Cell laboratories and micro-assembly groups need to touch, nudge and stroke very small samples with a fine glass needle. The samples hang above the bench on a cover glass, so the needle works upward from below. Stacked precision stages are too bulky and too slow for this, and they break needles when they run into something. We want a soft electromagnetic micromanipulator: a small bench robot that tilts the needle two ways, lifts it, and gives way when it is touched.

It stands on a microscope stage in a dry room at 22 °C, in still air. The user's two cameras already measure the tip's position, and the user's computer takes a USB link. Electronics may stand beside the microscope. If the control program hangs, the robot must still protect itself from overheating, and the user must be able to cut the drive power by hand. While samples are changed, the needle must stay withdrawn without power.

| Need | Target |
|---|---|
| Tip field, from above | circle 11 mm across |
| Hold without time limit | within 2 mm sideways of rest |
| Hold at the field's edge | 30 s |
| Steady height adjustment | 3 mm |
| Unpowered parking | tip at least 7 mm below rest |
| Positioning, with the cameras | 10 µm |
| Following small movements | 10 Hz |
| Payload at the tip, slow moves | 0.2 g |
| Needle | 1 mm glass, at least 35 mm clear |
| Space on the stage, cables aside | 50 mm across, 105 mm high |
| Mass on the stage | 100 g |
| Supply | 12 V DC adapter, 5.5 × 2.1 mm plug |
| Volume | 5 a year |
| Parts cost, electronics included | €400 a set |

## Design

**What the needle asks for**

I let the needle stand 40 mm free. With its holder, the tip is about 44 mm above the platform that tilts it. An 11 mm field needs 5.5 mm each way, or asin(5.5/44) = 7°. I design for 10°, which gives 44 × sin 10° = 7.6 mm from the tilt alone.

The load is tiny. Needle, holder and two magnets weigh about 0.43 g, and the payload adds 0.2 g: together 6 mN. Whatever spring guides the platform will resist more than that, so the spring sizes the drives.

**One film instead of joints**

Three legs carry the platform. Rigid legs on pins are the obvious choice, but their play is magnified. If one joint 5 mm from the centre moves by 0.01 mm, the platform tilts about a line 7.5 mm away, and the tip moves 0.01 × 44/7.5 = 0.06 mm. The target is 0.01 mm.

So platform, legs, hinges and return spring are one polypropylene film, 0.12 mm thick. Each leg is 26 mm long and 10 mm wide, with a neck at each end that narrows to 3 mm. At rest the straight distance from tab to platform edge is about 24 mm. The spare 2 mm forms the arch and leaves room to rise 1.5 mm.

With the rear leg held down on its coil, the sharpest neck bend in the two free legs is 27.6° over 1.6 mm, a radius of 3.3 mm. The strain is 0.06/3.3 = 1.8%, and at 943 MPa that is 17 MPa. Spring steel of the same thickness would see about 3,600 MPa.

**Coils that stay still**

A stack of axes would carry one drive on another. One coil with its core weighs 18 g. On this film, at roughly 65 mN over 4 mm or 16 N/m, that mass would swing at about 5 Hz, half the target. With fixed coils only the film and what it carries move, about 1.0 g, and the same sum gives 20 Hz.

Three coils stand on a 13 mm radius, each facing a magnet on its leg. A fourth stands in the centre, 4 mm higher, under a pair of magnets on the platform. All five discs are bought, 6 × 0.75 mm, grade N35H. All point north to the needle's side, or the torques on legs and platform would cancel.

Each leg magnet sits on a tape strip only 2 mm long, so the leg can bend under it.

**Sizing the coils**

The core is 6 mm steel, matching the magnets. It carries ten layers of 84 turns of 0.265 mm wire: 7.3 ohm and 11.7 mm across. Four coils with cores weigh 73 g. Two more layers would add about 13 g and use up nearly all of the mass limit.

| Axis | Needed | Held without end | Peak |
|---|---|---|---|
| Lift | 65 mN at mid-stroke | 63 mN | 185 mN |
| Tilt alpha | about 0.24 mN·m at the edge | 0.08 mN·m | 0.37 mN·m |
| Tilt beta | about 0.21 mN·m at the edge | 0.07 mN·m | 0.32 mN·m |
| Leg throw-off | 0.8 A | – | 1.38 A |

Without end the lift gives 2 mN less than the stiffest film takes at mid-stroke. The platform only passes that place, 4 mm below rest, on its way to the cap, and the peak force carries it through. The tilt needs are scaled from an estimated 0.9 A at the edge of the reach, against the 1.38 A limit. The payload adds only 2 mN × 7.6 mm = 0.015 mN·m. The bearings are the film's necks; there is no gearing.

**Parking without current**

On a bare pole the magnet pair would lock for good. A printed cap with its tape keeps it 2.5 mm away, where a reversed current can still push it off. The platform rests 12 mm above the pole. Less the gap and 1.5 mm of magnets, it drops 8 mm and stays down by magnetic pull.

**Holding hand-wound coils upright**

One holder locates all four coils and the three film tabs. Aluminium would put a shorted turn round every coil. A mould at €2,000 would add €400 to each of a year's five sets, the whole cost aim. So holder, coil shoulders, cap and needle holder are printed in resin. The resin on and round the coils must keep its shape to 75 °C.

Hand-wound coils vary in diameter, so a close bore would jam on some and leave others loose. The bores are 12.2 mm, and a copper foil picked for each coil takes up the difference. The foil stops on a ledge, which sets the pole's height. Flexible epoxy then bonds the coil in. Cores are sawn and turned from bright rod. Film, tapes and foil are cut from sheet, so none needs a die.

**Heat and the driver**

A finger can reach the bare windings and poles, and bare metal can burn skin within a second from about 65 °C. With 1.1 W allowed without end in one outer coil, coils would reach about 68 °C, or 73 °C in the stillest air. So the heat cut-out allows 0.9 W there; at 37 K/W that is 33 K. The central coil gets warmer: 1.3 W at 28 K/W is 36 K. Coils then end at about 60 °C, or 64 °C in the stillest air. That estimate is only 1 K under the 65 °C, so it must be measured, and the cut-out set lower if a coil gets there.

At 1.38 A a coil takes 1.38² × 7.3 = 13.9 W. In 18 s that is 250 J into about 7.6 J/K of copper and steel, again a rise of 33 K.

This setting costs some reach. Spread over all coils it allows 2.0 W instead of 2.5 W, which leaves √0.8 = 0.89 of the current. The hold without limit shrinks from 2.5 to 2.2 mm, the lift from 70 to 63 mN, and the steady height, if it follows the current, from 4 to 3.6 mm. The hold at the edge falls from 50 s to 50 × 0.8 = 40 s, or 39 s with the heat lost on the way.

The separate 92 mm square driver has four current-limited bridges and a bought controller with USB. A heat cut-out in hardware follows each coil, whatever the program does. A stop switch cuts the coils' supply. Of all this, the model has only the board, switch, supply socket and feet; the other electronics are specified but not drawn yet. The cameras measure position, which saves position sensors in the robot.

**Wires that never move**

Both leads of each coil leave at its foot, are glued in a groove of the lower shoulder, and run out under the holder, which is 12 mm above the stage. Four bought two-way connectors part robot from driver. Each pair of driver wires lies in a slack loop, so moving the driver a little does not pull on the robot.

**Assembly and service**

1. Glue the shoulders to the cores, wind the coils, and wrap on tape and foil.
2. With the holder upside down, slide the coils in pole first, the central one first, and bond them.
3. Tape the cap on the central pole.
4. Fit magnets and needle holder to the flat film in a jig.
5. Stick the tab tapes into the holder's recesses, arch the legs, and press the tabs on over their bumps. Glue in the needle.
6. Solder the connectors' tails to the coil leads, plug in the driver, check each coil's direction at low current, and calibrate against the cameras.

A worn film is unhooked and peeled off. The needle is glued, so a broken one is replaced with its holder.

**Check against the brief**

- Field, 11 mm: to be tested; the estimated reach is a hexagon of 15 × 13 mm.
- Hold without limit, 2 mm: to be tested; estimate 2.2 mm on the stiffest film.
- Hold at the edge, 30 s: to be tested; estimate 39 s at the worst corner, from cold.
- Steady height, 3 mm: to be tested; estimate 3.6 mm at the cut-out's setting.
- Parking, 7 mm: the drop is 8 mm; holding there unpowered and release by a reversed current are to be tested, and the cap's height changed if either fails.
- Positioning, 10 µm: to be tested. One current step is 0.24 mA, under 5 µm at the tip.
- Following, 10 Hz: to be tested; estimate 20 Hz, or 14 Hz on a soft film.
- Payload, 0.2 g: to be tested.
- Giving way: 0.24 mN·m / 44 mm, or about 5 mN sideways at the tip, tilts the needle to the edge of its reach; whether it survives a collision is to be tested.
- Needle: met, 1 mm glass, 40 mm clear.
- Space: met, 44 mm across and 91.7 mm high at the top of the lift.
- Mass, 100 g: to be weighed; the pieces add up to about 85 g.
- Supply: met, 12 V through a 5.5 × 2.1 mm socket.
- Overheating and hand stop: the switch is in the model, the hardware cut-out isn't yet; its circuit must be laid out, and each board's trip point is to be tried with a dummy load.
- Volume, 5 a year: met; no piece made for it needs a mould.
- Cost, €400: not costed; all parts, electronics included, must be priced before release. Printed resin, tape joints, stock rod and the user's cameras serve it.

Weak spots that remain:

- The film's force is uncertain, between 30 and 65 mN. I size for 65 mN, and the currents need a trial.
- More than 2.5 mm below rest the platform cannot be held still; it snaps onto the cap.
- A captured leg bends its neck to a 1.7 mm radius, a strain of 3.5%, enough for polypropylene to creep and take a set, so the film is a wearing part. Its life is unknown, and needs a trial of repeated captures.
- All four coils at 1.38 A would draw 4.6 A, above the 3 A fuse, so full current is for one or two coils at a time.
- A coil at 60 °C allows a brief touch, but can still burn in a longer grip, so the robot cools for ten minutes before its film is changed. The hazard stays open: a guard or a hot-surface mark must still be added to the model.

design.py (build123d, millimetres) builds the pieces and their assembly, and ends with product, the parts list, where each made piece names the folder of its shop programs. Its other words: bodies: what moves as one, the first standing still; joins: how the copies of a body hold; joints: a tree, each at 0 in the pose drawn; after: joints that move first; flexible: thin and springy; stops: copies that meet at the end of a range; cables: drawn only; order: each copy with the way it comes from, and how far; show: about six seconds of the product at work; beside: lies by the product; flexes: a piece that bends as the hinge; in_place: wound, tied or threaded where it sits; yearly: how many are made in a year; spec: the ratings, loads, sizes and flows of such a product; turn: leaves its place by turning; drives: what moves each axis; tools: tool points with their payload.

FILE: design.py
"""Soft electromagnetic parallel micromanipulator: one arched film carries a glass needle over four solenoids."""
import math

from build123d import *


LOBES = (90, 330, 210)  # directions of coils and legs 1, 2 and 3; coil 4 is in the centre
ON_END = (Align.CENTER, Align.CENTER, Align.MIN)
HANGING = (Align.CENTER, Align.CENTER, Align.MAX)
ONWARD = (Align.MIN, Align.CENTER)
LEAD_IN = 0.3
PRINTED_PLAY, DRILLED_PLAY = 0.2, 0.05  # of glued holes

# Solenoids
CORE_D, CORE_L, CORE_PROUD = 6, 30, 0.6
COIL_CIRCLE_R, CENTRE_RISE = 13, 4
FLANGE_D, FLANGE_T, FLANGE_EDGE_R = 11.7, 1.3, 0.4
HUB_D, HUB_H, HUB_BLEND_R = 9.5, 0.5, 0.4
LEAD_GROOVE_W, LEAD_GROOVE_DEPTH = 0.8, 0.4  # both leads are glued in it, so that a pull on them ends at the shoulder
WINDING_Z = CORE_PROUD + HUB_H + FLANGE_T
WINDING_L = CORE_L - 2 * WINDING_Z
LAYER_TURNS, TURN_CROWN = 84, 0.02  # the turns are drawn as shallow rings
LAYERS, COIL_WIRE_D, CORE_WRAP_T = 10, 0.265, 0.06
NESTING = 0.92  # a layer adds this share of the turns' pitch, as it partly sinks into the one below
TURN_PITCH = WINDING_L / LAYER_TURNS
WINDING_BUILD = TURN_PITCH * (1 + (LAYERS - 1) * NESTING)
COIL_D = round(CORE_D + 2 * (CORE_WRAP_T + WINDING_BUILD), 1)
COIL_WIRE_METRES = LAYERS * LAYER_TURNS * math.pi * (COIL_D - WINDING_BUILD) / 1000
COIL_WIRE_MM2 = math.pi * COIL_WIRE_D ** 2 / 4
COPPER_RESISTIVITY, COPPER_DENSITY = 0.0172, 8.96
COIL_OHMS = round(COPPER_RESISTIVITY * COIL_WIRE_METRES / COIL_WIRE_MM2, 1)
# The foil is picked for each hand-wound coil, from 0.05 to 0.15 thick, to slide into its bore with 0.05 to 0.15 of play
SHIM_T, SHIM_H, SHIM_WRAP = 0.1, 12, 345
# The tape keeps the foil off the turns. It lies set back from the foil's leading edge, so that the foil alone meets the ledge
SHIM_TAPE_T, SHIM_TAPE_SETBACK, TAPE_WRAP = 0.1, 0.5, 355

# Coil holder
HOLDER_Z, HOLDER_H = 12, 16
HOLDER_TOP = HOLDER_Z + HOLDER_H
LOBE_L, LOBE_W, HOLLOW_R, CORNER_R = 21, 14, 6, 1
BORE_D, LEDGE_D, LEDGE_H = 12.2, 11.9, 1  # each bore ends in a ledge that the coil passes and its shim stops on
RECESS_DEPTH, RECESS_PLAY = 0.6, 0.2
BUMP_W, BUMP_H, BUMP_DROP = 2.3, 1.2, 6

# Film: places along a leg count from the platform's edge
FILM_T = 0.12
FILM_MPA = 943
LEG_L, LEG_W, NECK_W, NECK_L = 26, 10, 3, 3
PLATFORM_EDGE = 5
TAB_L, TAB_HOLE_W = 10, 2.6
TAB_FREE_L = 3  # a tab is taped only round its bump; above that it bends with its leg
PILOT_HOLE_D = 1.2
MAGNET_PLACE = LEG_L - 10
# Arcs of a leg: middle, length, angle (positive turns down) and skew of the axis.
# The angles are those that land each tab in its recess.
CAPTURED_LEG = ((1.5, 2.6, 75, 0), (11, 4, -88, 0), (24.75, 2.5, 83, 0))
RIGHT_LEG = ((2.5, 1.6, 27.6, -25), (5, 2, 13, -24), (10.5, 5, 32, -5.5), (20.4, 3, 15.3, 9.2), (24, 2, 17, 12.8))  # the upper neck's twist is spread over the blade
LEFT_LEG = tuple((middle, length, angle, -skew) for middle, length, angle, skew in RIGHT_LEG)
ARCS = dict(zip(LOBES, (CAPTURED_LEG, RIGHT_LEG, LEFT_LEG)))

# Magnets, cap and tool
MAGNET_D, MAGNET_T, MAGNET_EDGE = 6, 0.75, 0.15  # the platform pair's adhesive backing is drawn without thickness
TAPE_T, TAPE_MARGIN = 0.2, 0.2
MAGNET_TAPE_L, MAGNET_TAPE_W = 2, 5  # along and across the leg
CAP_D, CAP_GAP = 6, 2.5
REST_HEIGHT, TOP_HEIGHT = 12, 13.5  # from the central pole to the platform: without current, and with all three legs drawn in
CHUCK_D, CHUCK_BASE_H, CHUCK_H = 5, 1.8, 3.9
CHUCK_CONE_D, CHUCK_NOSE_D, CHUCK_BLEND_R = 4, 2.4, 0.6
SOCKET_DEPTH, DRILL_POINT = 2.5, 118
PILOT_D, PILOT_L, PILOT_LEAD_IN = PILOT_HOLE_D - PRINTED_PLAY, TAPE_T + FILM_T, 0.1
NEEDLE_D, NEEDLE_FREE_L, NEEDLE_TAPER_L = 1, 40, 6.5
NEEDLE_L = NEEDLE_FREE_L + SOCKET_DEPTH
NEEDLE_BORE, NEEDLE_TIP_D = 0.58, 0.1

# Lead connectors, 2.5 mm pitch; x runs from the driver's plug to the coil's socket
WAY_PITCH, WAYS = 2.5, (-1, 1)
SOCKET_SIZE, PLUG_SIZE, LATCH_SIZE = (10.5, 6.2, 4.8), (6, 5.8, 4.2), (4, 2, 0.5)
CAVITY_DEPTH = 3
WIRE_D, SLEEVE_D, LEAD_D = 1.3, 2, 0.3
# For each coil: where its connector lies or hangs on its stiff wires, and its slope
CONNECTORS = {1: ((-76.5, 28, 16.8), 4), 2: ((-78.5, 36, 17.2), 8), 3: ((-75, 36, 5.4), 0), 4: ((-75.5, 28, SOCKET_SIZE[2] / 2), 0)}
# The far ends of each coil's two shrink sleeves, and the colours of its two driver wires
SLEEVE_ENDS = {1: ((-45, 26, 19), (-44, 29, 20.5)), 2: ((-38, 34, 15), (-41, 37, 14.5)), 3: ((-42.5, 34, 3), (-48, 37.5, 4)), 4: ((-44, 26, 1.8), (-41.5, 29, 3.5))}
WIRE_COLOURS = {1: ("red", "black"), 2: ("green", "white"), 3: ("orange", "blue"), 4: ("yellow", "white")}
# The way of the enamelled leads: between the coils, and out to the left
LEAD_LANES = (3, 2, 4, 1)
LEAD_BUNDLE = (((-6, 3, 1.2), (-1, 0, 0)), ((-20, 5, 2), (-1, 0.4, 0.3)), ((-27, 13, 4), (-0.7, 1, 0.2)))
# Each pair of driver wires lies in one slack loop, so that plugging and moving the driver doesn't pull at the leads
LOOP_X, LOOP_Z, LOOP_R, LOOP_PITCH = -112, 6, 8, 4.5
LOOP_Y = {2: 40, 3: 31, 1: 22, 4: 13}

# Bench driver
SUPPLY_VOLTS, FUSE_AMPS = 12, 3
PEAK_DRAW_AMPS = 2.5  # from the supply, in fast moves
BOARD_W, BOARD_L, BOARD_T, BOARD_CORNER_R = 92, 92, 1.6, 3
BOARD_AT = (-170, 0)
FOOT_D, FOOT_BASE_D, FOOT_H = 8, 6.7, 3
FEET = ((-36, 41), (41, 41), (-41, -41), (41, -41))
TERMINAL_X, TERMINAL_PITCH, TERMINAL_MOUTH_Z = 41, 3.5, 3
TERMINAL_Y = {2: 33.5, 3: 24.5, 1: 4.5, 4: -4.5}
PIN_SIZE, PIN_HOLE_D = (0.8, 1.3, 3.2), 1.9
SWITCH_AT, SWITCH_BODY, SWITCH_PINS = (14, -28), (12.7, 6.9, 8.9), ((-4.7, 0), (0, 0), (4.7, 0))
PIVOT_BLOCK, ROCKER, ROCKER_THROW = (5, 6, 3), (15, 9, 4), 12
JACK_AT, JACK_BODY, JACK_PINS = (30, -38.8), (9, 14.4, 11), ((0, 6.5), (0, 0.5), (4.7, 3.5))
JACK_AXIS_Z, JACK_BORE_D, JACK_DEPTH, JACK_PIN_D = 6.5, 6.3, 10, 2

FILM_R = LOBE_L - RECESS_DEPTH + TAPE_T + FILM_T / 2
POLE_Z = CENTRE_RISE + CORE_L


def arc_start(lobe, arc):
    """Where an arc begins on the flat film: x runs into it, y along its axis."""
    middle, length, _, skew = arc
    return Rot(0, 0, lobe) * Pos(PLATFORM_EDGE + middle, 0) * Rot(0, 0, skew) * Pos(-length / 2, 0)


def swing(lobe, arc):
    """How an arc moves all of the leg that lies beyond it."""
    _, length, angle, _ = arc
    start, radius = arc_start(lobe, arc), length / math.radians(angle)
    return start * Pos(0, 0, -radius) * Rot(0, angle, 0) * Pos(-length, 0, radius) * start.inverse()


def on_leg(lobe, place):
    """A flat place on a leg's middle line, seen from the platform: x runs down the leg, z out of it."""
    moved = Location()
    for arc in ARCS[lobe]:
        if arc[0] < place:
            moved *= swing(lobe, arc)
    return moved * Rot(0, 0, lobe) * Pos(PLATFORM_EDGE + place, 0)


def on_lobe(lobe, radius, z):
    """A place on a lobe's end: x runs down it, z out of it."""
    return Rot(0, 0, lobe) * Pos(radius, 0, z) * Rot(0, 90, 0)


PLATFORM = on_lobe(LOBES[0], FILM_R, HOLDER_TOP) * on_leg(LOBES[0], LEG_L).inverse()
COILS = [Pos(COIL_CIRCLE_R * math.cos(math.radians(a)), COIL_CIRCLE_R * math.sin(math.radians(a))) for a in LOBES] + [Pos(0, 0, CENTRE_RISE)]
# Each shim is wrapped against a depth gauge from its coil's pole, so that its ledge sets the pole's height
SHIMS = [Pos(coil.position.X, coil.position.Y, HOLDER_TOP - LEDGE_H - SHIM_H) for coil in COILS]
NEEDLE = PLATFORM * Pos(0, 0, FILM_T / 2 + TAPE_T + CHUCK_H - SOCKET_DEPTH)


def film_blank():
    """The film as it is cut: a round platform and three legs, each with two necks and a holed tab.

    Its four holes locate it in the pocketed jig that sets the magnets; the central one then centres the needle holder.
    """
    with BuildSketch() as blank:
        Circle(math.hypot(PLATFORM_EDGE, LEG_W / 2))
        Circle(PILOT_HOLE_D / 2, mode=Mode.SUBTRACT)
        with Locations([Rot(0, 0, lobe) * Pos(PLATFORM_EDGE, 0) for lobe in LOBES]):
            Rectangle(LEG_L + TAB_L, LEG_W, align=ONWARD)
            with Locations((LEG_L / 2, 0)), GridLocations(LEG_L - NECK_L, LEG_W, 2, 2):
                Ellipse(NECK_L / 2, (LEG_W - NECK_W) / 2, mode=Mode.SUBTRACT)
            with Locations((LEG_L + BUMP_DROP, 0)):
                Rectangle(TAB_HOLE_W, TAB_HOLE_W, mode=Mode.SUBTRACT)
    return blank.face()


def beyond(lobe, arc, distance=0):
    """The part of a leg's third of the plane that lies further than distance into an arc."""
    far = 2 * (LEG_L + TAB_L)
    with BuildSketch() as region:
        with Locations(Rot(0, 0, lobe)):
            Polygon((0, 0), *[Vector(far, 0).rotate(Axis.Z, a) for a in (-60, 0, 60)], align=None)
        with Locations(arc_start(lobe, arc) * Pos(distance, 0)):
            Rectangle(far, far, align=ONWARD, mode=Mode.INTERSECT)
    return region.face()


def curled(zone, arc):
    """The film's underside in an arc: the flat zone, laid round the arc's cylinder."""
    _, length, angle, _ = arc
    middle_r = length / math.radians(angle)
    radius = middle_r - FILM_T / 2

    def from_above(point):
        return radius * math.sin((point.X - length / 2) / middle_r), point.Y

    rim = Wire([Edge.make_spline([Vector(from_above(edge @ (k / 12))) for k in range(13)]) for edge in zone.edges()])
    section = Edge.make_three_point_arc(*[Vector(0, -2 * LEG_W, radius).rotate(Axis.Y, a) for a in (-angle / 2 * 1.2, 0, angle / 2 * 1.2)])
    drum = Face.extrude(section, (0, 4 * LEG_W, 0))
    stencil = Solid.extrude(Pos(0, 0, radius - LEG_W) * Face(rim), (0, 0, 2 * LEG_W))
    return Pos(0, 0, -middle_r) * Rot(0, angle / 2, 0) * (drum & stencil).face()


def make_film():
    """Platform, legs, hinges and return spring in one; the origin is the platform's centre."""
    blank, under = film_blank(), Pos(0, 0, -FILM_T / 2)
    skin = (under * (blank - [beyond(lobe, arcs[0]) for lobe, arcs in ARCS.items()])).faces()
    for lobe, arcs in ARCS.items():
        moved = Location()
        for arc, following in zip(arcs, (*arcs[1:], None)):
            start, after = arc_start(lobe, arc), beyond(lobe, arc, arc[1])
            bent = start.inverse() * ((blank & beyond(lobe, arc)) - after)
            skin += [moved * start * curled(zone, arc) for zone in bent.faces()]
            moved *= swing(lobe, arc)
            straight = (blank & after) - beyond(lobe, following) if following else blank & after
            skin += (moved * under * straight).faces()
    shell = Shell(skin)
    outward = math.copysign(FILM_T, shell.faces().sort_by_distance((0, 0, 0))[0].normal_at().Z)
    with BuildPart() as film:
        add(Solid.thicken(shell, outward))
    return film.part


def make_coil_holder():
    with BuildPart() as holder:
        with BuildSketch() as plan:
            with Locations([Rot(0, 0, lobe) for lobe in LOBES]):
                Rectangle(LOBE_L, LOBE_W, align=ONWARD)
            fillet([v for v in plan.vertices() if v.center().length > LOBE_L], CORNER_R)
            fillet([v for v in plan.vertices() if v.center().length < LOBE_W], HOLLOW_R)
        extrude(amount=HOLDER_H)
        # All four coils go in from below, pole first, so that their leads never enter a bore
        with Locations([(coil.position.X, coil.position.Y) for coil in COILS]):
            Cylinder(LEDGE_D / 2, HOLDER_H, align=ON_END, mode=Mode.SUBTRACT)
            Cylinder(BORE_D / 2, HOLDER_H - LEDGE_H, align=ON_END, mode=Mode.SUBTRACT)
        chamfer(holder.faces().sort_by(Axis.Z)[0].inner_wires().edges(), LEAD_IN)
        # On each lobe, a recess that squares the tab and a bump that it hooks on
        seats = [Plane(on_lobe(lobe, LOBE_L - RECESS_DEPTH, HOLDER_H)) for lobe in LOBES]
        with BuildSketch(*seats):
            Rectangle(TAB_L + RECESS_PLAY, LEG_W + 2 * RECESS_PLAY, align=ONWARD)
        extrude(amount=RECESS_DEPTH, mode=Mode.SUBTRACT)
        for seat in seats:
            with BuildSketch(seat), Locations((BUMP_DROP, 0)):
                Rectangle(BUMP_W, BUMP_W)
            extrude(amount=BUMP_H)
            chamfer(holder.faces(Select.LAST).sort_by(seat.location.z_axis)[-1].edges(), LEAD_IN)
    return holder.part


def make_core():
    with BuildPart() as core:
        Cylinder(CORE_D / 2, CORE_L, align=ON_END)
        chamfer(core.edges().filter_by(GeomType.CIRCLE), LEAD_IN)
    return core.part


def make_shoulder():
    """The end cheek of a coil; its face z = 0 lies on the winding."""
    with BuildPart() as shoulder:
        Cylinder(FLANGE_D / 2, FLANGE_T, align=ON_END)
        fillet(shoulder.faces().sort_by(Axis.Z)[-1].edges(), FLANGE_EDGE_R)
        Cylinder(HUB_D / 2, FLANGE_T + HUB_H, align=ON_END)
        fillet(shoulder.faces().filter_by(Plane.XY).sort_by(Axis.Z)[1].inner_wires().edges(), HUB_BLEND_R)
        Hole((CORE_D + PRINTED_PLAY) / 2)
        Box(FLANGE_D / 2, LEAD_GROOVE_W, LEAD_GROOVE_DEPTH, align=(Align.MAX, Align.CENTER, Align.MIN), mode=Mode.SUBTRACT)
    return shoulder.part


def make_winding():
    """Enamelled wire on a wrap of polyimide tape, all four wound the same way. The even number of layers brings both leads to the foot."""
    root_r = COIL_D / 2 - TURN_CROWN
    with BuildPart() as winding:
        with BuildSketch(Plane.XZ):
            with BuildLine():
                Polyline((root_r, 0), (CORE_D / 2, 0), (CORE_D / 2, WINDING_L), (root_r, WINDING_L))
                for k in range(LAYER_TURNS):
                    ThreePointArc((root_r, k * TURN_PITCH), (COIL_D / 2, (k + 0.5) * TURN_PITCH), (root_r, (k + 1) * TURN_PITCH))
            make_face()
        revolve(axis=Axis.Z)
    return winding.part


def make_shim_tape():
    """Double-sided polyester insulating tape round a coil, under its shim; z = 0 is the shim's lower edge."""
    with BuildPart() as tape:
        with BuildSketch(Plane.XZ.rotated((0, 0, -TAPE_WRAP / 2))), Locations((COIL_D / 2, -SHIM_TAPE_SETBACK)):
            Rectangle(SHIM_TAPE_T, SHIM_H, align=Align.MIN)
        revolve(axis=Axis.Z, revolution_arc=TAPE_WRAP)
    return tape.part


def make_shim():
    """Copper foil that centres a coil in its bore and stops it on the ledge. Its seam, toward -x, stays open, or it would be a shorted turn."""
    with BuildPart() as shim:
        with BuildSketch(Plane.XZ.rotated((0, 0, -SHIM_WRAP / 2))), Locations((COIL_D / 2 + SHIM_TAPE_T, 0)):
            Rectangle(SHIM_T, SHIM_H, align=Align.MIN)
        revolve(axis=Axis.Z, revolution_arc=SHIM_WRAP)
    return shim.part


def make_coil_cap():
    """Keeps the two platform magnets so far from the central pole that the coil can always push them off."""
    with BuildPart() as cap:
        Cylinder(CAP_D / 2, CAP_GAP - TAPE_T, align=ON_END)
    return cap.part


def make_needle_holder():
    socket_r, floor = (NEEDLE_D + DRILLED_PLAY) / 2, CHUCK_H - SOCKET_DEPTH
    point_h = socket_r / math.tan(math.radians(DRILL_POINT / 2))
    with BuildPart() as chuck:
        with BuildSketch(Plane.XZ) as profile:
            Polygon((0, 0), (CHUCK_D / 2, 0), (CHUCK_D / 2, CHUCK_BASE_H), (CHUCK_CONE_D / 2, CHUCK_BASE_H),
                    (CHUCK_NOSE_D / 2, CHUCK_H), (socket_r, CHUCK_H), (socket_r, floor), (0, floor - point_h), align=None)
            fillet(profile.vertices().sort_by_distance((CHUCK_CONE_D / 2, CHUCK_BASE_H))[0], CHUCK_BLEND_R)
        revolve(axis=Axis.Z)
        chamfer(chuck.faces().sort_by(Axis.Z)[0].edges(), LEAD_IN)
        chamfer(chuck.faces().sort_by(Axis.Z)[-1].inner_wires().edges(), LEAD_IN)
        # The pilot passes the tape and the film, and beds in the backing of the magnet below
        Cylinder(PILOT_D / 2, PILOT_L, align=HANGING)
        chamfer(chuck.faces().sort_by(Axis.Z)[0].edges(), PILOT_LEAD_IN)
    return chuck.part


def make_needle():
    """A standard 1 mm glass capillary, drawn to a point."""
    shank_l = NEEDLE_L - NEEDLE_TAPER_L
    with BuildPart() as needle:
        with BuildSketch(Plane.XZ):
            Polygon((NEEDLE_BORE / 2, 0), (NEEDLE_D / 2, 0), (NEEDLE_D / 2, shank_l), (NEEDLE_TIP_D / 2, NEEDLE_L),
                    (NEEDLE_TIP_D * NEEDLE_BORE / NEEDLE_D / 2, NEEDLE_L), (NEEDLE_BORE / 2, shank_l), align=None)
        revolve(axis=Axis.Z)
    return needle.part


def make_magnet():
    """Its north pole is +z. All five point north to the needle's side of the film, or the tilting torques on legs and platform cancel."""
    with BuildPart() as magnet:
        Cylinder(MAGNET_D / 2, MAGNET_T, align=ON_END)
        chamfer(magnet.edges().filter_by(GeomType.CIRCLE), MAGNET_EDGE)
    return magnet.part


def make_tab_tape():
    """The origin is the middle of the tab's upper edge."""
    with BuildPart() as tape:
        with BuildSketch():
            with Locations((TAB_FREE_L, 0)):
                Rectangle(TAB_L - TAB_FREE_L - TAPE_MARGIN, LEG_W - 2 * TAPE_MARGIN, align=ONWARD)
            with Locations((BUMP_DROP, 0)):
                Rectangle(TAB_HOLE_W, TAB_HOLE_W, mode=Mode.SUBTRACT)
        extrude(amount=TAPE_T)
    return tape.part


def make_magnet_tape():
    """A narrow strip across a leg, which carries its magnet and leaves the blade free to bend under it."""
    with BuildPart() as tape:
        Box(MAGNET_TAPE_L, MAGNET_TAPE_W, TAPE_T, align=ON_END)
    return tape.part


def make_tape_dot():
    """Goes under the cap and under the needle holder."""
    with BuildPart() as dot:
        Cylinder(CHUCK_D / 2, TAPE_T, align=ON_END)
        Hole(PILOT_HOLE_D / 2)
    return dot.part


def make_lead_connector():
    """A keyed two-way socket with its plug latched in; they meet at x = 0."""
    with BuildPart() as connector:
        Box(*SOCKET_SIZE, align=(Align.MIN, Align.CENTER, Align.CENTER))
        Box(*PLUG_SIZE, align=(Align.MAX, Align.CENTER, Align.CENTER))
        fillet(connector.edges().filter_by(Axis.X), LEAD_IN)
        with Locations((0, 0, PLUG_SIZE[2] / 2)):
            Box(*LATCH_SIZE, align=(Align.MAX, Align.CENTER, Align.MIN))
        for end, inward in ((SOCKET_SIZE[0], -CAVITY_DEPTH), (-PLUG_SIZE[0], CAVITY_DEPTH)):
            with BuildSketch(Plane.YZ.offset(end)), GridLocations(WAY_PITCH, 0, 2, 1):
                Circle(SLEEVE_D / 2)
            extrude(amount=inward, mode=Mode.SUBTRACT)
    return connector.part


def make_driver_board():
    with BuildPart() as board:
        with BuildSketch():
            RectangleRounded(BOARD_W, BOARD_L, BOARD_CORNER_R)
            for at, pins in ((SWITCH_AT, SWITCH_PINS), (JACK_AT, JACK_PINS)):
                with Locations(at), Locations(*pins):
                    Circle(PIN_HOLE_D / 2, mode=Mode.SUBTRACT)
        extrude(amount=BOARD_T)
    return board.part


def make_stop_switch():
    """A miniature rocker switch with board pins at 4.7 mm, standing on z = 0; it is pressed toward the bench, well inside the four feet."""
    with BuildPart() as switch:
        Box(*SWITCH_BODY, align=ON_END)
        with Locations(*SWITCH_PINS):
            Box(*PIN_SIZE, align=HANGING)
        with Locations((0, 0, SWITCH_BODY[2])):
            Box(*PIVOT_BLOCK, align=ON_END)
        with Locations(Pos(0, 0, SWITCH_BODY[2] + PIVOT_BLOCK[2] + ROCKER[2] / 4) * Rot(0, ROCKER_THROW, 0)):
            Box(*ROCKER)
        fillet(switch.faces().sort_by(Axis.Z)[-1].edges(), ROCKER[2] / 4)
    return switch.part


def make_supply_socket():
    """Takes the standard 5.5 x 2.1 DC plug of a bench supply; its mouth is toward -y, its pins are the usual three."""
    with BuildPart() as jack:
        Box(*JACK_BODY, align=ON_END)
        with Locations(*JACK_PINS):
            Box(*PIN_SIZE, align=HANGING)
            Box(*PIN_SIZE, align=ON_END)
        with BuildSketch(Plane.XZ.offset(JACK_BODY[1] / 2)), Locations((0, JACK_AXIS_Z)):
            Circle(JACK_BORE_D / 2)
            Circle(JACK_PIN_D / 2, mode=Mode.SUBTRACT)
        extrude(amount=-JACK_DEPTH, mode=Mode.SUBTRACT)
    return jack.part


def make_foot():
    with BuildPart() as foot:
        Cone(FOOT_BASE_D / 2, FOOT_D / 2, FOOT_H, align=HANGING)
    return foot.part


BOARD = Pos(*BOARD_AT, FOOT_H)
PLUGS = {coil: Pos(*at) * Rot(0, -slope, 0) for coil, (at, slope) in CONNECTORS.items()}
MAGNET_TAPES = [PLATFORM * on_leg(lobe, MAGNET_PLACE) * Pos(0, 0, FILM_T / 2) for lobe in LOBES]
LEG_MAGNETS = [place * Pos(0, 0, TAPE_T) for place in MAGNET_TAPES]
TAB_TAPES = [on_lobe(lobe, LOBE_L - RECESS_DEPTH, HOLDER_TOP) for lobe in LOBES]

if __name__ == "__main__":
    core, shoulder, winding, shim, magnet = make_core(), make_shoulder(), make_winding(), make_shim(), make_magnet()
    shim_tape, tab_tape, magnet_tape, tape_dot = make_shim_tape(), make_tab_tape(), make_magnet_tape(), make_tape_dot()
    connector, foot = make_lead_connector(), make_foot()
    assembly = Compound(children=[
        Pos(0, 0, HOLDER_Z) * make_coil_holder(),  # Coil holder-1
        PLATFORM * make_film(),  # Polypropylene film-1
        *[coil * core for coil in COILS],  # Core
        *[coil * Pos(0, 0, WINDING_Z) * Rot(180, 0, 0) * shoulder for coil in COILS],  # Shoulder
        *[coil * Pos(0, 0, CORE_L - WINDING_Z) * Rot(0, 0, -90) * shoulder for coil in COILS],  # Shoulder
        *[coil * Pos(0, 0, WINDING_Z) * winding for coil in COILS],  # Winding
        *[place * shim_tape for place in SHIMS],  # Shim tape
        *[place * shim for place in SHIMS],  # Shim
        Pos(0, 0, POLE_Z) * tape_dot,  # Tape dot-1
        Pos(0, 0, POLE_Z + TAPE_T) * make_coil_cap(),  # Coil cap-1
        *[place * tab_tape for place in TAB_TAPES],  # Tab tape
        *[place * magnet_tape for place in MAGNET_TAPES],  # Magnet tape
        *[place * magnet for place in LEG_MAGNETS],  # Magnet
        *[PLATFORM * Pos(0, 0, -FILM_T / 2 - k * MAGNET_T) * magnet for k in (1, 2)],  # Magnet
        PLATFORM * Pos(0, 0, FILM_T / 2) * tape_dot,  # Tape dot-2
        PLATFORM * Pos(0, 0, FILM_T / 2 + TAPE_T) * make_needle_holder(),  # Needle holder-1
        NEEDLE * make_needle(),  # Needle-1
        *[place * connector for place in PLUGS.values()],  # Lead connector
        BOARD * make_driver_board(),  # Driver board-1
        BOARD * Pos(*SWITCH_AT, BOARD_T) * make_stop_switch(),  # Stop switch-1
        BOARD * Pos(*JACK_AT, BOARD_T) * make_supply_socket(),  # Supply socket-1
        *[BOARD * Pos(*at) * foot for at in FEET],  # Foot
    ])


def point(place, x=0, y=0, z=0):
    return [round(v, 3) for v in (place * Pos(x, y, z)).position]


def heading(place, x=0, y=0, z=0):
    return [round(v, 4) for v in (place * Pos(x, y, z)).position - place.position]


def cable(d, finish, *route):
    return {"d": d, "finish": finish, "through": [["base", list(at), list(to)] for at, to in route]}


def coil_lead(coil, way):
    """An enamelled lead, from the groove in its coil's lower shoulder along the bundle to its sleeve."""
    foot = point(COILS[coil - 1], -FLANGE_D / 2, way * LEAD_GROOVE_W / 4, WINDING_Z - LEAD_GROOVE_DEPTH / 2)
    lane = Vector(0, LEAD_D * (2 * LEAD_LANES.index(coil) + way / 2 - 3), 0)
    along = [(Vector(at) + lane, to) for at, to in LEAD_BUNDLE if at[0] < foot[0] - COIL_D / 2]
    return cable(LEAD_D, "copper", (foot, (-1, 0, 0)), *along, (SLEEVE_ENDS[coil][way > 0], (-1, 0, 0.2)))


def sleeved_tail(coil, way):
    """A short stranded wire out of the socket, under the sleeve that covers its solder joint to the lead."""
    terminal = point(PLUGS[coil], SOCKET_SIZE[0] - CAVITY_DEPTH, way * WAY_PITCH / 2)
    return cable(SLEEVE_D, "black rubber", (terminal, heading(PLUGS[coil], x=1)), (SLEEVE_ENDS[coil][way > 0], (1, 0, -0.2)))


def driver_wire(coil, way):
    """A stranded wire from the plug, through its slack loop, to its screw terminal on the driver."""
    contact = point(PLUGS[coil], CAVITY_DEPTH - PLUG_SIZE[0], way * WAY_PITCH / 2)
    terminal = point(BOARD, TERMINAL_X, TERMINAL_Y[coil] + way * TERMINAL_PITCH / 2, BOARD_T + TERMINAL_MOUTH_Z)
    quarters = [Pos(LOOP_X, LOOP_Y[coil] + way * WIRE_D * 0.6 - k * LOOP_PITCH / 4, LOOP_Z + LOOP_R) * Rot(0, 90 * k, 0) for k in range(5)]
    loop = [(point(quarter, z=-LOOP_R), heading(quarter, x=-1)) for quarter in quarters]
    return cable(WIRE_D, WIRE_COLOURS[coil][way > 0] + " plastic", (contact, heading(PLUGS[coil], x=-1)), *loop, (terminal, (-1, 0, 0)))


FILM, UP, DOWN = "Polypropylene film-1", [0, 0, 1], [0, 0, -1]
CENTRE, NORMAL = point(PLATFORM), heading(PLATFORM, z=1)
LEVEL = 90 - sum(angle for _, _, angle, _ in CAPTURED_LEG)  # the tilt that stands the needle upright
TILT, SWING = 10, 6  # each way about the upright, with no magnet captured; and how far a front leg swings for it
SIDE_TILT = round(LEVEL * math.sin(math.radians(LOBES[2] - LOBES[0])), 1)  # with a front magnet captured
PIVOT_DROP = CENTRE[1] / math.sin(math.radians(LEVEL))  # alpha turns about a line under the platform, which shifts toward the side it leans to
PIVOT = point(PLATFORM, z=-PIVOT_DROP)
TOP, REST, ON_CAP = (round(POLE_Z + height + FILM_T / 2 - PIVOT[2] - PIVOT_DROP, 2) for height in (TOP_HEIGHT, REST_HEIGHT, CAP_GAP + 2 * MAGNET_T))
# A leg swings about its lower neck, from lying on its pole to where its coil pushes it outward; its lean is taken from the upright
NECKS = [on_lobe(lobe, FILM_R, HOLDER_TOP + NECK_L / 2) for lobe in LOBES]
LEANS = [round(math.degrees(math.asin(heading(place, z=1)[2]))) for place in LEG_MAGNETS]
LEAN_RANGE = (10, LEANS[0])
COIL_NUMBERS, LEG_NUMBERS = (1, 2, 3, 4), (1, 2, 3)
FOOT_COPIES = [f"Foot-{n + 1}" for n in range(len(FEET))]

product = {
    "name": "Soft electromagnetic parallel micromanipulator robot",
    "yearly": 5,
    "pieces": {
        "Coil holder": {"folder": "coil_holder", "material": "resin", "finish": "#a9b0bf plastic"},
        "Core": {"folder": "core", "material": "structural steel S355", "finish": "steel"},
        "Shoulder": {"folder": "shoulder", "material": "resin", "finish": "#a9b0bf plastic"},
        "Winding": {"bought": f"enamelled copper wire {COIL_WIRE_D} mm, wound as a coil of {LAYERS * LAYER_TURNS} turns, {COIL_OHMS} ohm, {SUPPLY_VOLTS} V",
                    "material": "copper", "finish": "copper", "grams": round(COPPER_DENSITY * COIL_WIRE_METRES * COIL_WIRE_MM2, 1)},
        "Shim tape": {"folder": "shim_tape", "material": "PET", "finish": "clear", "flexible": True},
        "Shim": {"folder": "shim", "material": "copper", "finish": "copper", "flexible": True},
        "Coil cap": {"folder": "coil_cap", "material": "resin", "finish": "#a9b0bf plastic"},
        "Tape dot": {"folder": "tape_dot", "material": "PET", "finish": "clear", "flexible": True},
        "Tab tape": {"folder": "tab_tape", "material": "PET", "finish": "clear", "flexible": True},
        "Magnet tape": {"folder": "magnet_tape", "material": "PET", "finish": "clear", "flexible": True},
        "Polypropylene film": {"folder": "film", "material": "PP", "finish": "#0f8fe0 plastic", "flexible": True},
        # Grade N35H, which the throw-off pulse doesn't weaken on a warm pole. The legs' three are taped on by the south
        # face, and the platform's two have an adhesive backing on the north face; each is tried with a compass before it is stuck on
        "Magnet": {"bought": "MAGNET 6x0.75", "finish": "nickel", "grams": 0.161},
        "Needle holder": {"folder": "needle_holder", "material": "resin", "finish": "#a9b0bf plastic"},
        "Needle": {"bought": f"glass capillary {NEEDLE_D} x {NEEDLE_L} with drawn tip", "material": "glass", "finish": "clear", "grams": 0.048},
        # Plug and socket part by hand, and the switch's rocker tips; each unit is drawn as one piece
        "Lead connector": {"bought": "2-way wire-to-wire connector, plug and socket, 2.5 mm pitch, 3 A", "finish": "white plastic", "grams": 0.6},
        "Driver board": {"folder": "driver_board", "material": "FR4", "finish": "green plastic"},
        "Stop switch": {"bought": "rocker switch SPDT 5 A 28 V DC with board pins", "finish": "red plastic", "grams": 4.5},
        "Supply socket": {"bought": "DC power jack socket 5.5 x 2.1, 24 V 5 A, with board pins", "finish": "black plastic", "grams": 1.5},
        "Foot": {"bought": "FOOT 8x3", "finish": "black rubber"},
    },
    # Each leg's magnet moves with its leg. The platform is one rigid stack with three axes; a chain of joints needs a body between them,
    # so it is listed in two, parted at the film. The two magnets really tilt with beta as well, and can't meet the needle holder
    "bodies": {"base": ["Coil holder-1"], "platform": ["Magnet-4", "Magnet-5"], "tool": ["Tape dot-2", "Needle holder-1", "Needle-1"],
               **{f"leg {n}": [f"Magnet-{n}", f"Magnet tape-{n}"] for n in LEG_NUMBERS}},
    # The coils are bonded into the holder with a flexible epoxy, good to 100 C, which follows the resin as it grows warm. It wets the
    # foil, and fills the 0.25 gap between winding and bore for 2.5 mm from the mouth, so that no coil hangs on its tape
    # The shoulders and the needle take cyanoacrylate. Elsewhere "glue" is the pressure-sensitive adhesive of a
    # double-sided tape or a magnet's backing, and each tab also hooks over its bump
    "joins": [
        *[[f"Shoulder-{n + k}", f"Core-{n}", "glue"] for n in COIL_NUMBERS for k in (0, 4)],
        *[[f"Winding-{n}", f"Core-{n}", "linked"] for n in COIL_NUMBERS],
        *[[f"Shim tape-{n}", f"{other}-{n}", "glue"] for n in COIL_NUMBERS for other in ("Winding", "Shim")],
        *[[f"{piece}-{n}", "Coil holder-1", "glue"] for n in COIL_NUMBERS for piece in ("Shim", "Winding")],
        ["Tape dot-1", "Core-4", "glue"], ["Coil cap-1", "Tape dot-1", "glue"],
        *[[f"Tab tape-{n}", "Coil holder-1", "glue"] for n in LEG_NUMBERS],
        *[[FILM, f"Tab tape-{n}", "glue"] for n in LEG_NUMBERS],
        *[[other, f"Magnet tape-{n}", "glue"] for n in LEG_NUMBERS for other in (FILM, f"Magnet-{n}")],
        [FILM, "Magnet-4", "glue"], ["Magnet-5", "Magnet-4", "magnet"],
        ["Tape dot-2", FILM, "glue"], ["Needle holder-1", "Tape dot-2", "glue"], ["Needle-1", "Needle holder-1", "glue"],
        ["Stop switch-1", "Driver board-1", "solder"], ["Supply socket-1", "Driver board-1", "solder"],
        *[[foot, "Driver board-1", "glue"] for foot in FOOT_COPIES],
    ],
    # The three axes are parallel: slide is the lift, turn the tilt alpha, beta the other tilt. There is no pin, rail or fixed pivot:
    # the legs and necks bend, and with a magnet captured the other axes still work. The platform stands still from 2.5 mm under its
    # rest to the top; lower down it snaps onto the cap, its fourth captured shape, until a reversed current throws it off.
    # The blades that close the loops from the legs to the platform bend, so the platform is listed as a chain of its own
    "joints": [
        *[{"name": f"leg {n}", "type": "hinge", "on": "base", "moves": f"leg {n}", "at": point(neck), "axis": heading(neck, y=1),
           "range": [lean - end for end in reversed(LEAN_RANGE)], "flexes": FILM} for n, neck, lean in zip(LEG_NUMBERS, NECKS, LEANS)],
        {"name": "beta", "type": "hinge", "on": "platform", "moves": "tool", "at": CENTRE, "axis": heading(PLATFORM, y=1), "range": [-SIDE_TILT, SIDE_TILT], "flexes": FILM},
        {"name": "platform", "type": "turn-slide", "on": "base", "moves": "platform", "at": PIVOT, "axis": UP, "about": [1, 0, 0],
         "range": {"slide": [ON_CAP, TOP], "turn": [0, LEVEL + TILT]}, "after": {"platform.turn": LEVEL}, "flexes": FILM},
    ],
    "stops": [{"joint": "platform.slide", "at": ON_CAP, "between": ["Magnet-5", "Coil cap-1"]}],
    # Each coil acts across air, with no gearing. Coil 4 lifts and lowers. Coils 2 and 3 are a differential: together they give alpha,
    # opposed beta, about half through their legs' magnets and half through the platform's pair.
    # Coil 1 captures its leg and throws it off (0.8 A), and adds to alpha while that leg is free. All four share in the lift.
    # Rated figures are those that the heat cut-out allows without end, peaks those at the bridges' limit; the lift's and the leg's are
    # at mid-stroke. Speeds are with the bare needle. A pulse of 0.5 A in all four coils takes the platform down to the cap.
    # On the stiffest film the tip stays anywhere within 2.2 mm of its rest without end. The edge of its 15 x 13 mm workspace takes 0.6 to
    # 0.9 A, and is held for 88 to 39 s from cold; on a film of 30 mN it takes 0.3 to 0.45 A, and is held for about 7 to 3 minutes
    "drives": [
        {"joint": "platform.slide", "by": ["Winding-4", "Magnet-5"], "with": "platform.turn", "rated": 0.063, "peak": 0.185, "speed": 540},
        {"joint": "platform.turn", "by": ["Winding-3", "Magnet-4"], "with": "platform.slide", "rated": 0.00008, "peak": 0.00037, "speed": 2117},
        {"joint": "beta", "by": ["Winding-2", "Magnet-2"], "with": "platform.turn", "rated": 0.00007, "peak": 0.00032, "speed": 2456},
        {"joint": "leg 1", "by": ["Winding-1", "Magnet-1"], "rated": 0.00016, "peak": 0.00048, "speed": 2117},
    ],
    "tools": [{"on": "Needle-1", "at": point(NEEDLE, z=NEEDLE_L), "payload_kg": 0.0002}],
    # Rails: 12 V from a fixed 6 A mains adapter, through the supply socket, a fast 3 A fuse and a reverse-polarity FET.
    #   VM, 12 V, 2.5 A in fast moves: behind the heat cut-out and the stop switch, with its own clamp diode; it feeds the four
    #   H-bridges (45 V, 3.6 A, short-circuit proof), each through a shunt, and they chop each coil's current at 1.38 A by themselves.
    #   3.3 V, 20 mA: from the controller's regulator, for the eight current amplifiers and the cut-out.
    # Coils: 1 to 4 on bridges U1 to U4 and terminals J1 to J4. Each is reached by two driver wires,
    #   its 3 A lead connector, two sleeved tails and its two enamelled leads.
    # Heat: the cut-out follows each coil by itself, from the power that it and its neighbours take, whatever the program does. Without
    #   end it allows 0.9 W in one outer coil (37 K/W), 1.3 W in the central one (28 K/W) or 2.0 W spread over all, and 1.38 A for 18 s.
    #   In a room at 22 C a coil then ends at about 60 C, or 64 C in the stillest air. At the limit it warns the controller, which has 2 s
    #   to draw the needle back; then it opens VM, which only the start button closes again, once all coils are back under their limits.
    # Sensors: a 40 milliohm shunt and an amplifier in each coil's line (1.9 A each way, 1 mA a count), on the controller's analogue
    #   inputs; it reports over USB. Its PWM has 6250 steps at 20 kHz: 0.24 mA, or under 5 micrometres at the tip.
    # The stop switch cuts VM, and the film springs back unless a magnet is captured. There is no brake, encoder or fan.
    "cables": [lead(coil, way) for lead in (coil_lead, sleeved_tail, driver_wire) for coil in COIL_NUMBERS for way in WAYS],
    "order": [
        {"put": ["Coil holder-1"]},  # it lies upside down on spacers until the epoxy has set, so that weight seats each shim on its ledge
        *[step for n in reversed(COIL_NUMBERS) for step in (
            {"group": f"coil {n}", "steps": [
                {"put": [f"Core-{n}"]},
                {"put": [f"Shoulder-{n}"], "from": DOWN, "travel": 5},
                {"put": [f"Shoulder-{n + 4}"], "from": UP, "travel": 5},
                {"put": [f"Winding-{n}"], "in_place": "wound"},
                {"put": [f"Shim tape-{n}"], "in_place": "wound"},
                {"put": [f"Shim-{n}"], "from": UP, "travel": CORE_L}]},
            {"put": [f"@coil {n}"], "from": DOWN, "travel": CORE_L})],
        {"put": ["Tape dot-1"], "from": UP, "travel": 5},
        {"put": ["Coil cap-1"], "from": UP, "travel": 5},
        *[{"put": [f"Tab tape-{n}"], "from": heading(place, z=1), "travel": 5} for n, place in zip(LEG_NUMBERS, TAB_TAPES)],
        {"group": "film", "steps": [
            {"put": [FILM]},
            *[{"put": [f"{piece}-{n}"], "from": heading(place, z=1), "travel": 5}
              for n, place in zip(LEG_NUMBERS, LEG_MAGNETS) for piece in ("Magnet tape", "Magnet")],
            *[{"put": [f"Magnet-{n}"], "from": heading(PLATFORM, z=-1), "travel": 5} for n in (4, 5)],
            {"put": ["Tape dot-2"], "from": NORMAL, "travel": 5},
            {"put": ["Needle holder-1"], "from": NORMAL, "travel": 5}]},  # pressed on while the jig backs the film
        {"put": ["@film"], "from": UP, "travel": 25},  # it comes flat, and is arched and hooked on leg by leg
        {"put": ["Needle-1"], "from": NORMAL, "travel": 5},
        {"put": [f"Lead connector-{n}" for n in COIL_NUMBERS], "from": [-1, 0, 0], "travel": 20},
        {"group": "driver", "steps": [
            {"put": ["Driver board-1"]},
            {"put": ["Stop switch-1", "Supply socket-1"], "from": UP, "travel": 10},
            {"put": FOOT_COPIES, "from": DOWN, "travel": 5}]},
        {"put": ["@driver"], "from": UP, "travel": 20},
    ],
    "show": [
        {"move": {"beta": TILT, "platform.turn": TILT / 2, "platform.slide": -1, "leg 2": SWING, "leg 3": -SWING}, "seconds": 0.8},
        {"move": {"beta": 0, "platform.turn": TILT, "platform.slide": -1.5, "leg 2": SWING / 2, "leg 3": SWING / 2}, "seconds": 0.6},
        {"move": {"beta": -TILT, "platform.turn": TILT / 2, "platform.slide": -1, "leg 2": -SWING, "leg 3": SWING}, "seconds": 0.6},
        {"move": {"beta": 0, "platform.turn": 0, "platform.slide": 0, "leg 2": 0, "leg 3": 0}, "seconds": 0.6},
        {"move": {"platform.turn": LEVEL, "platform.slide": -3}, "seconds": 0.8},
        {"move": {"platform.slide": ON_CAP}, "seconds": 0.4},
        {"move": {"platform.slide": -2}, "seconds": 0.5},
        {"move": {"platform.slide": REST, "leg 1": LEVEL}, "seconds": 0.7},
        {"move": {"platform.turn": 0, "platform.slide": 0, "leg 1": 0}, "seconds": 1},
    ],
    # The driver stands on the bench, tied to the robot only by its wires
    "beside": ["Driver board-1", "Stop switch-1", "Supply socket-1", *FOOT_COPIES],
    "spec": {"grams": 85, "volts": SUPPLY_VOLTS},
}
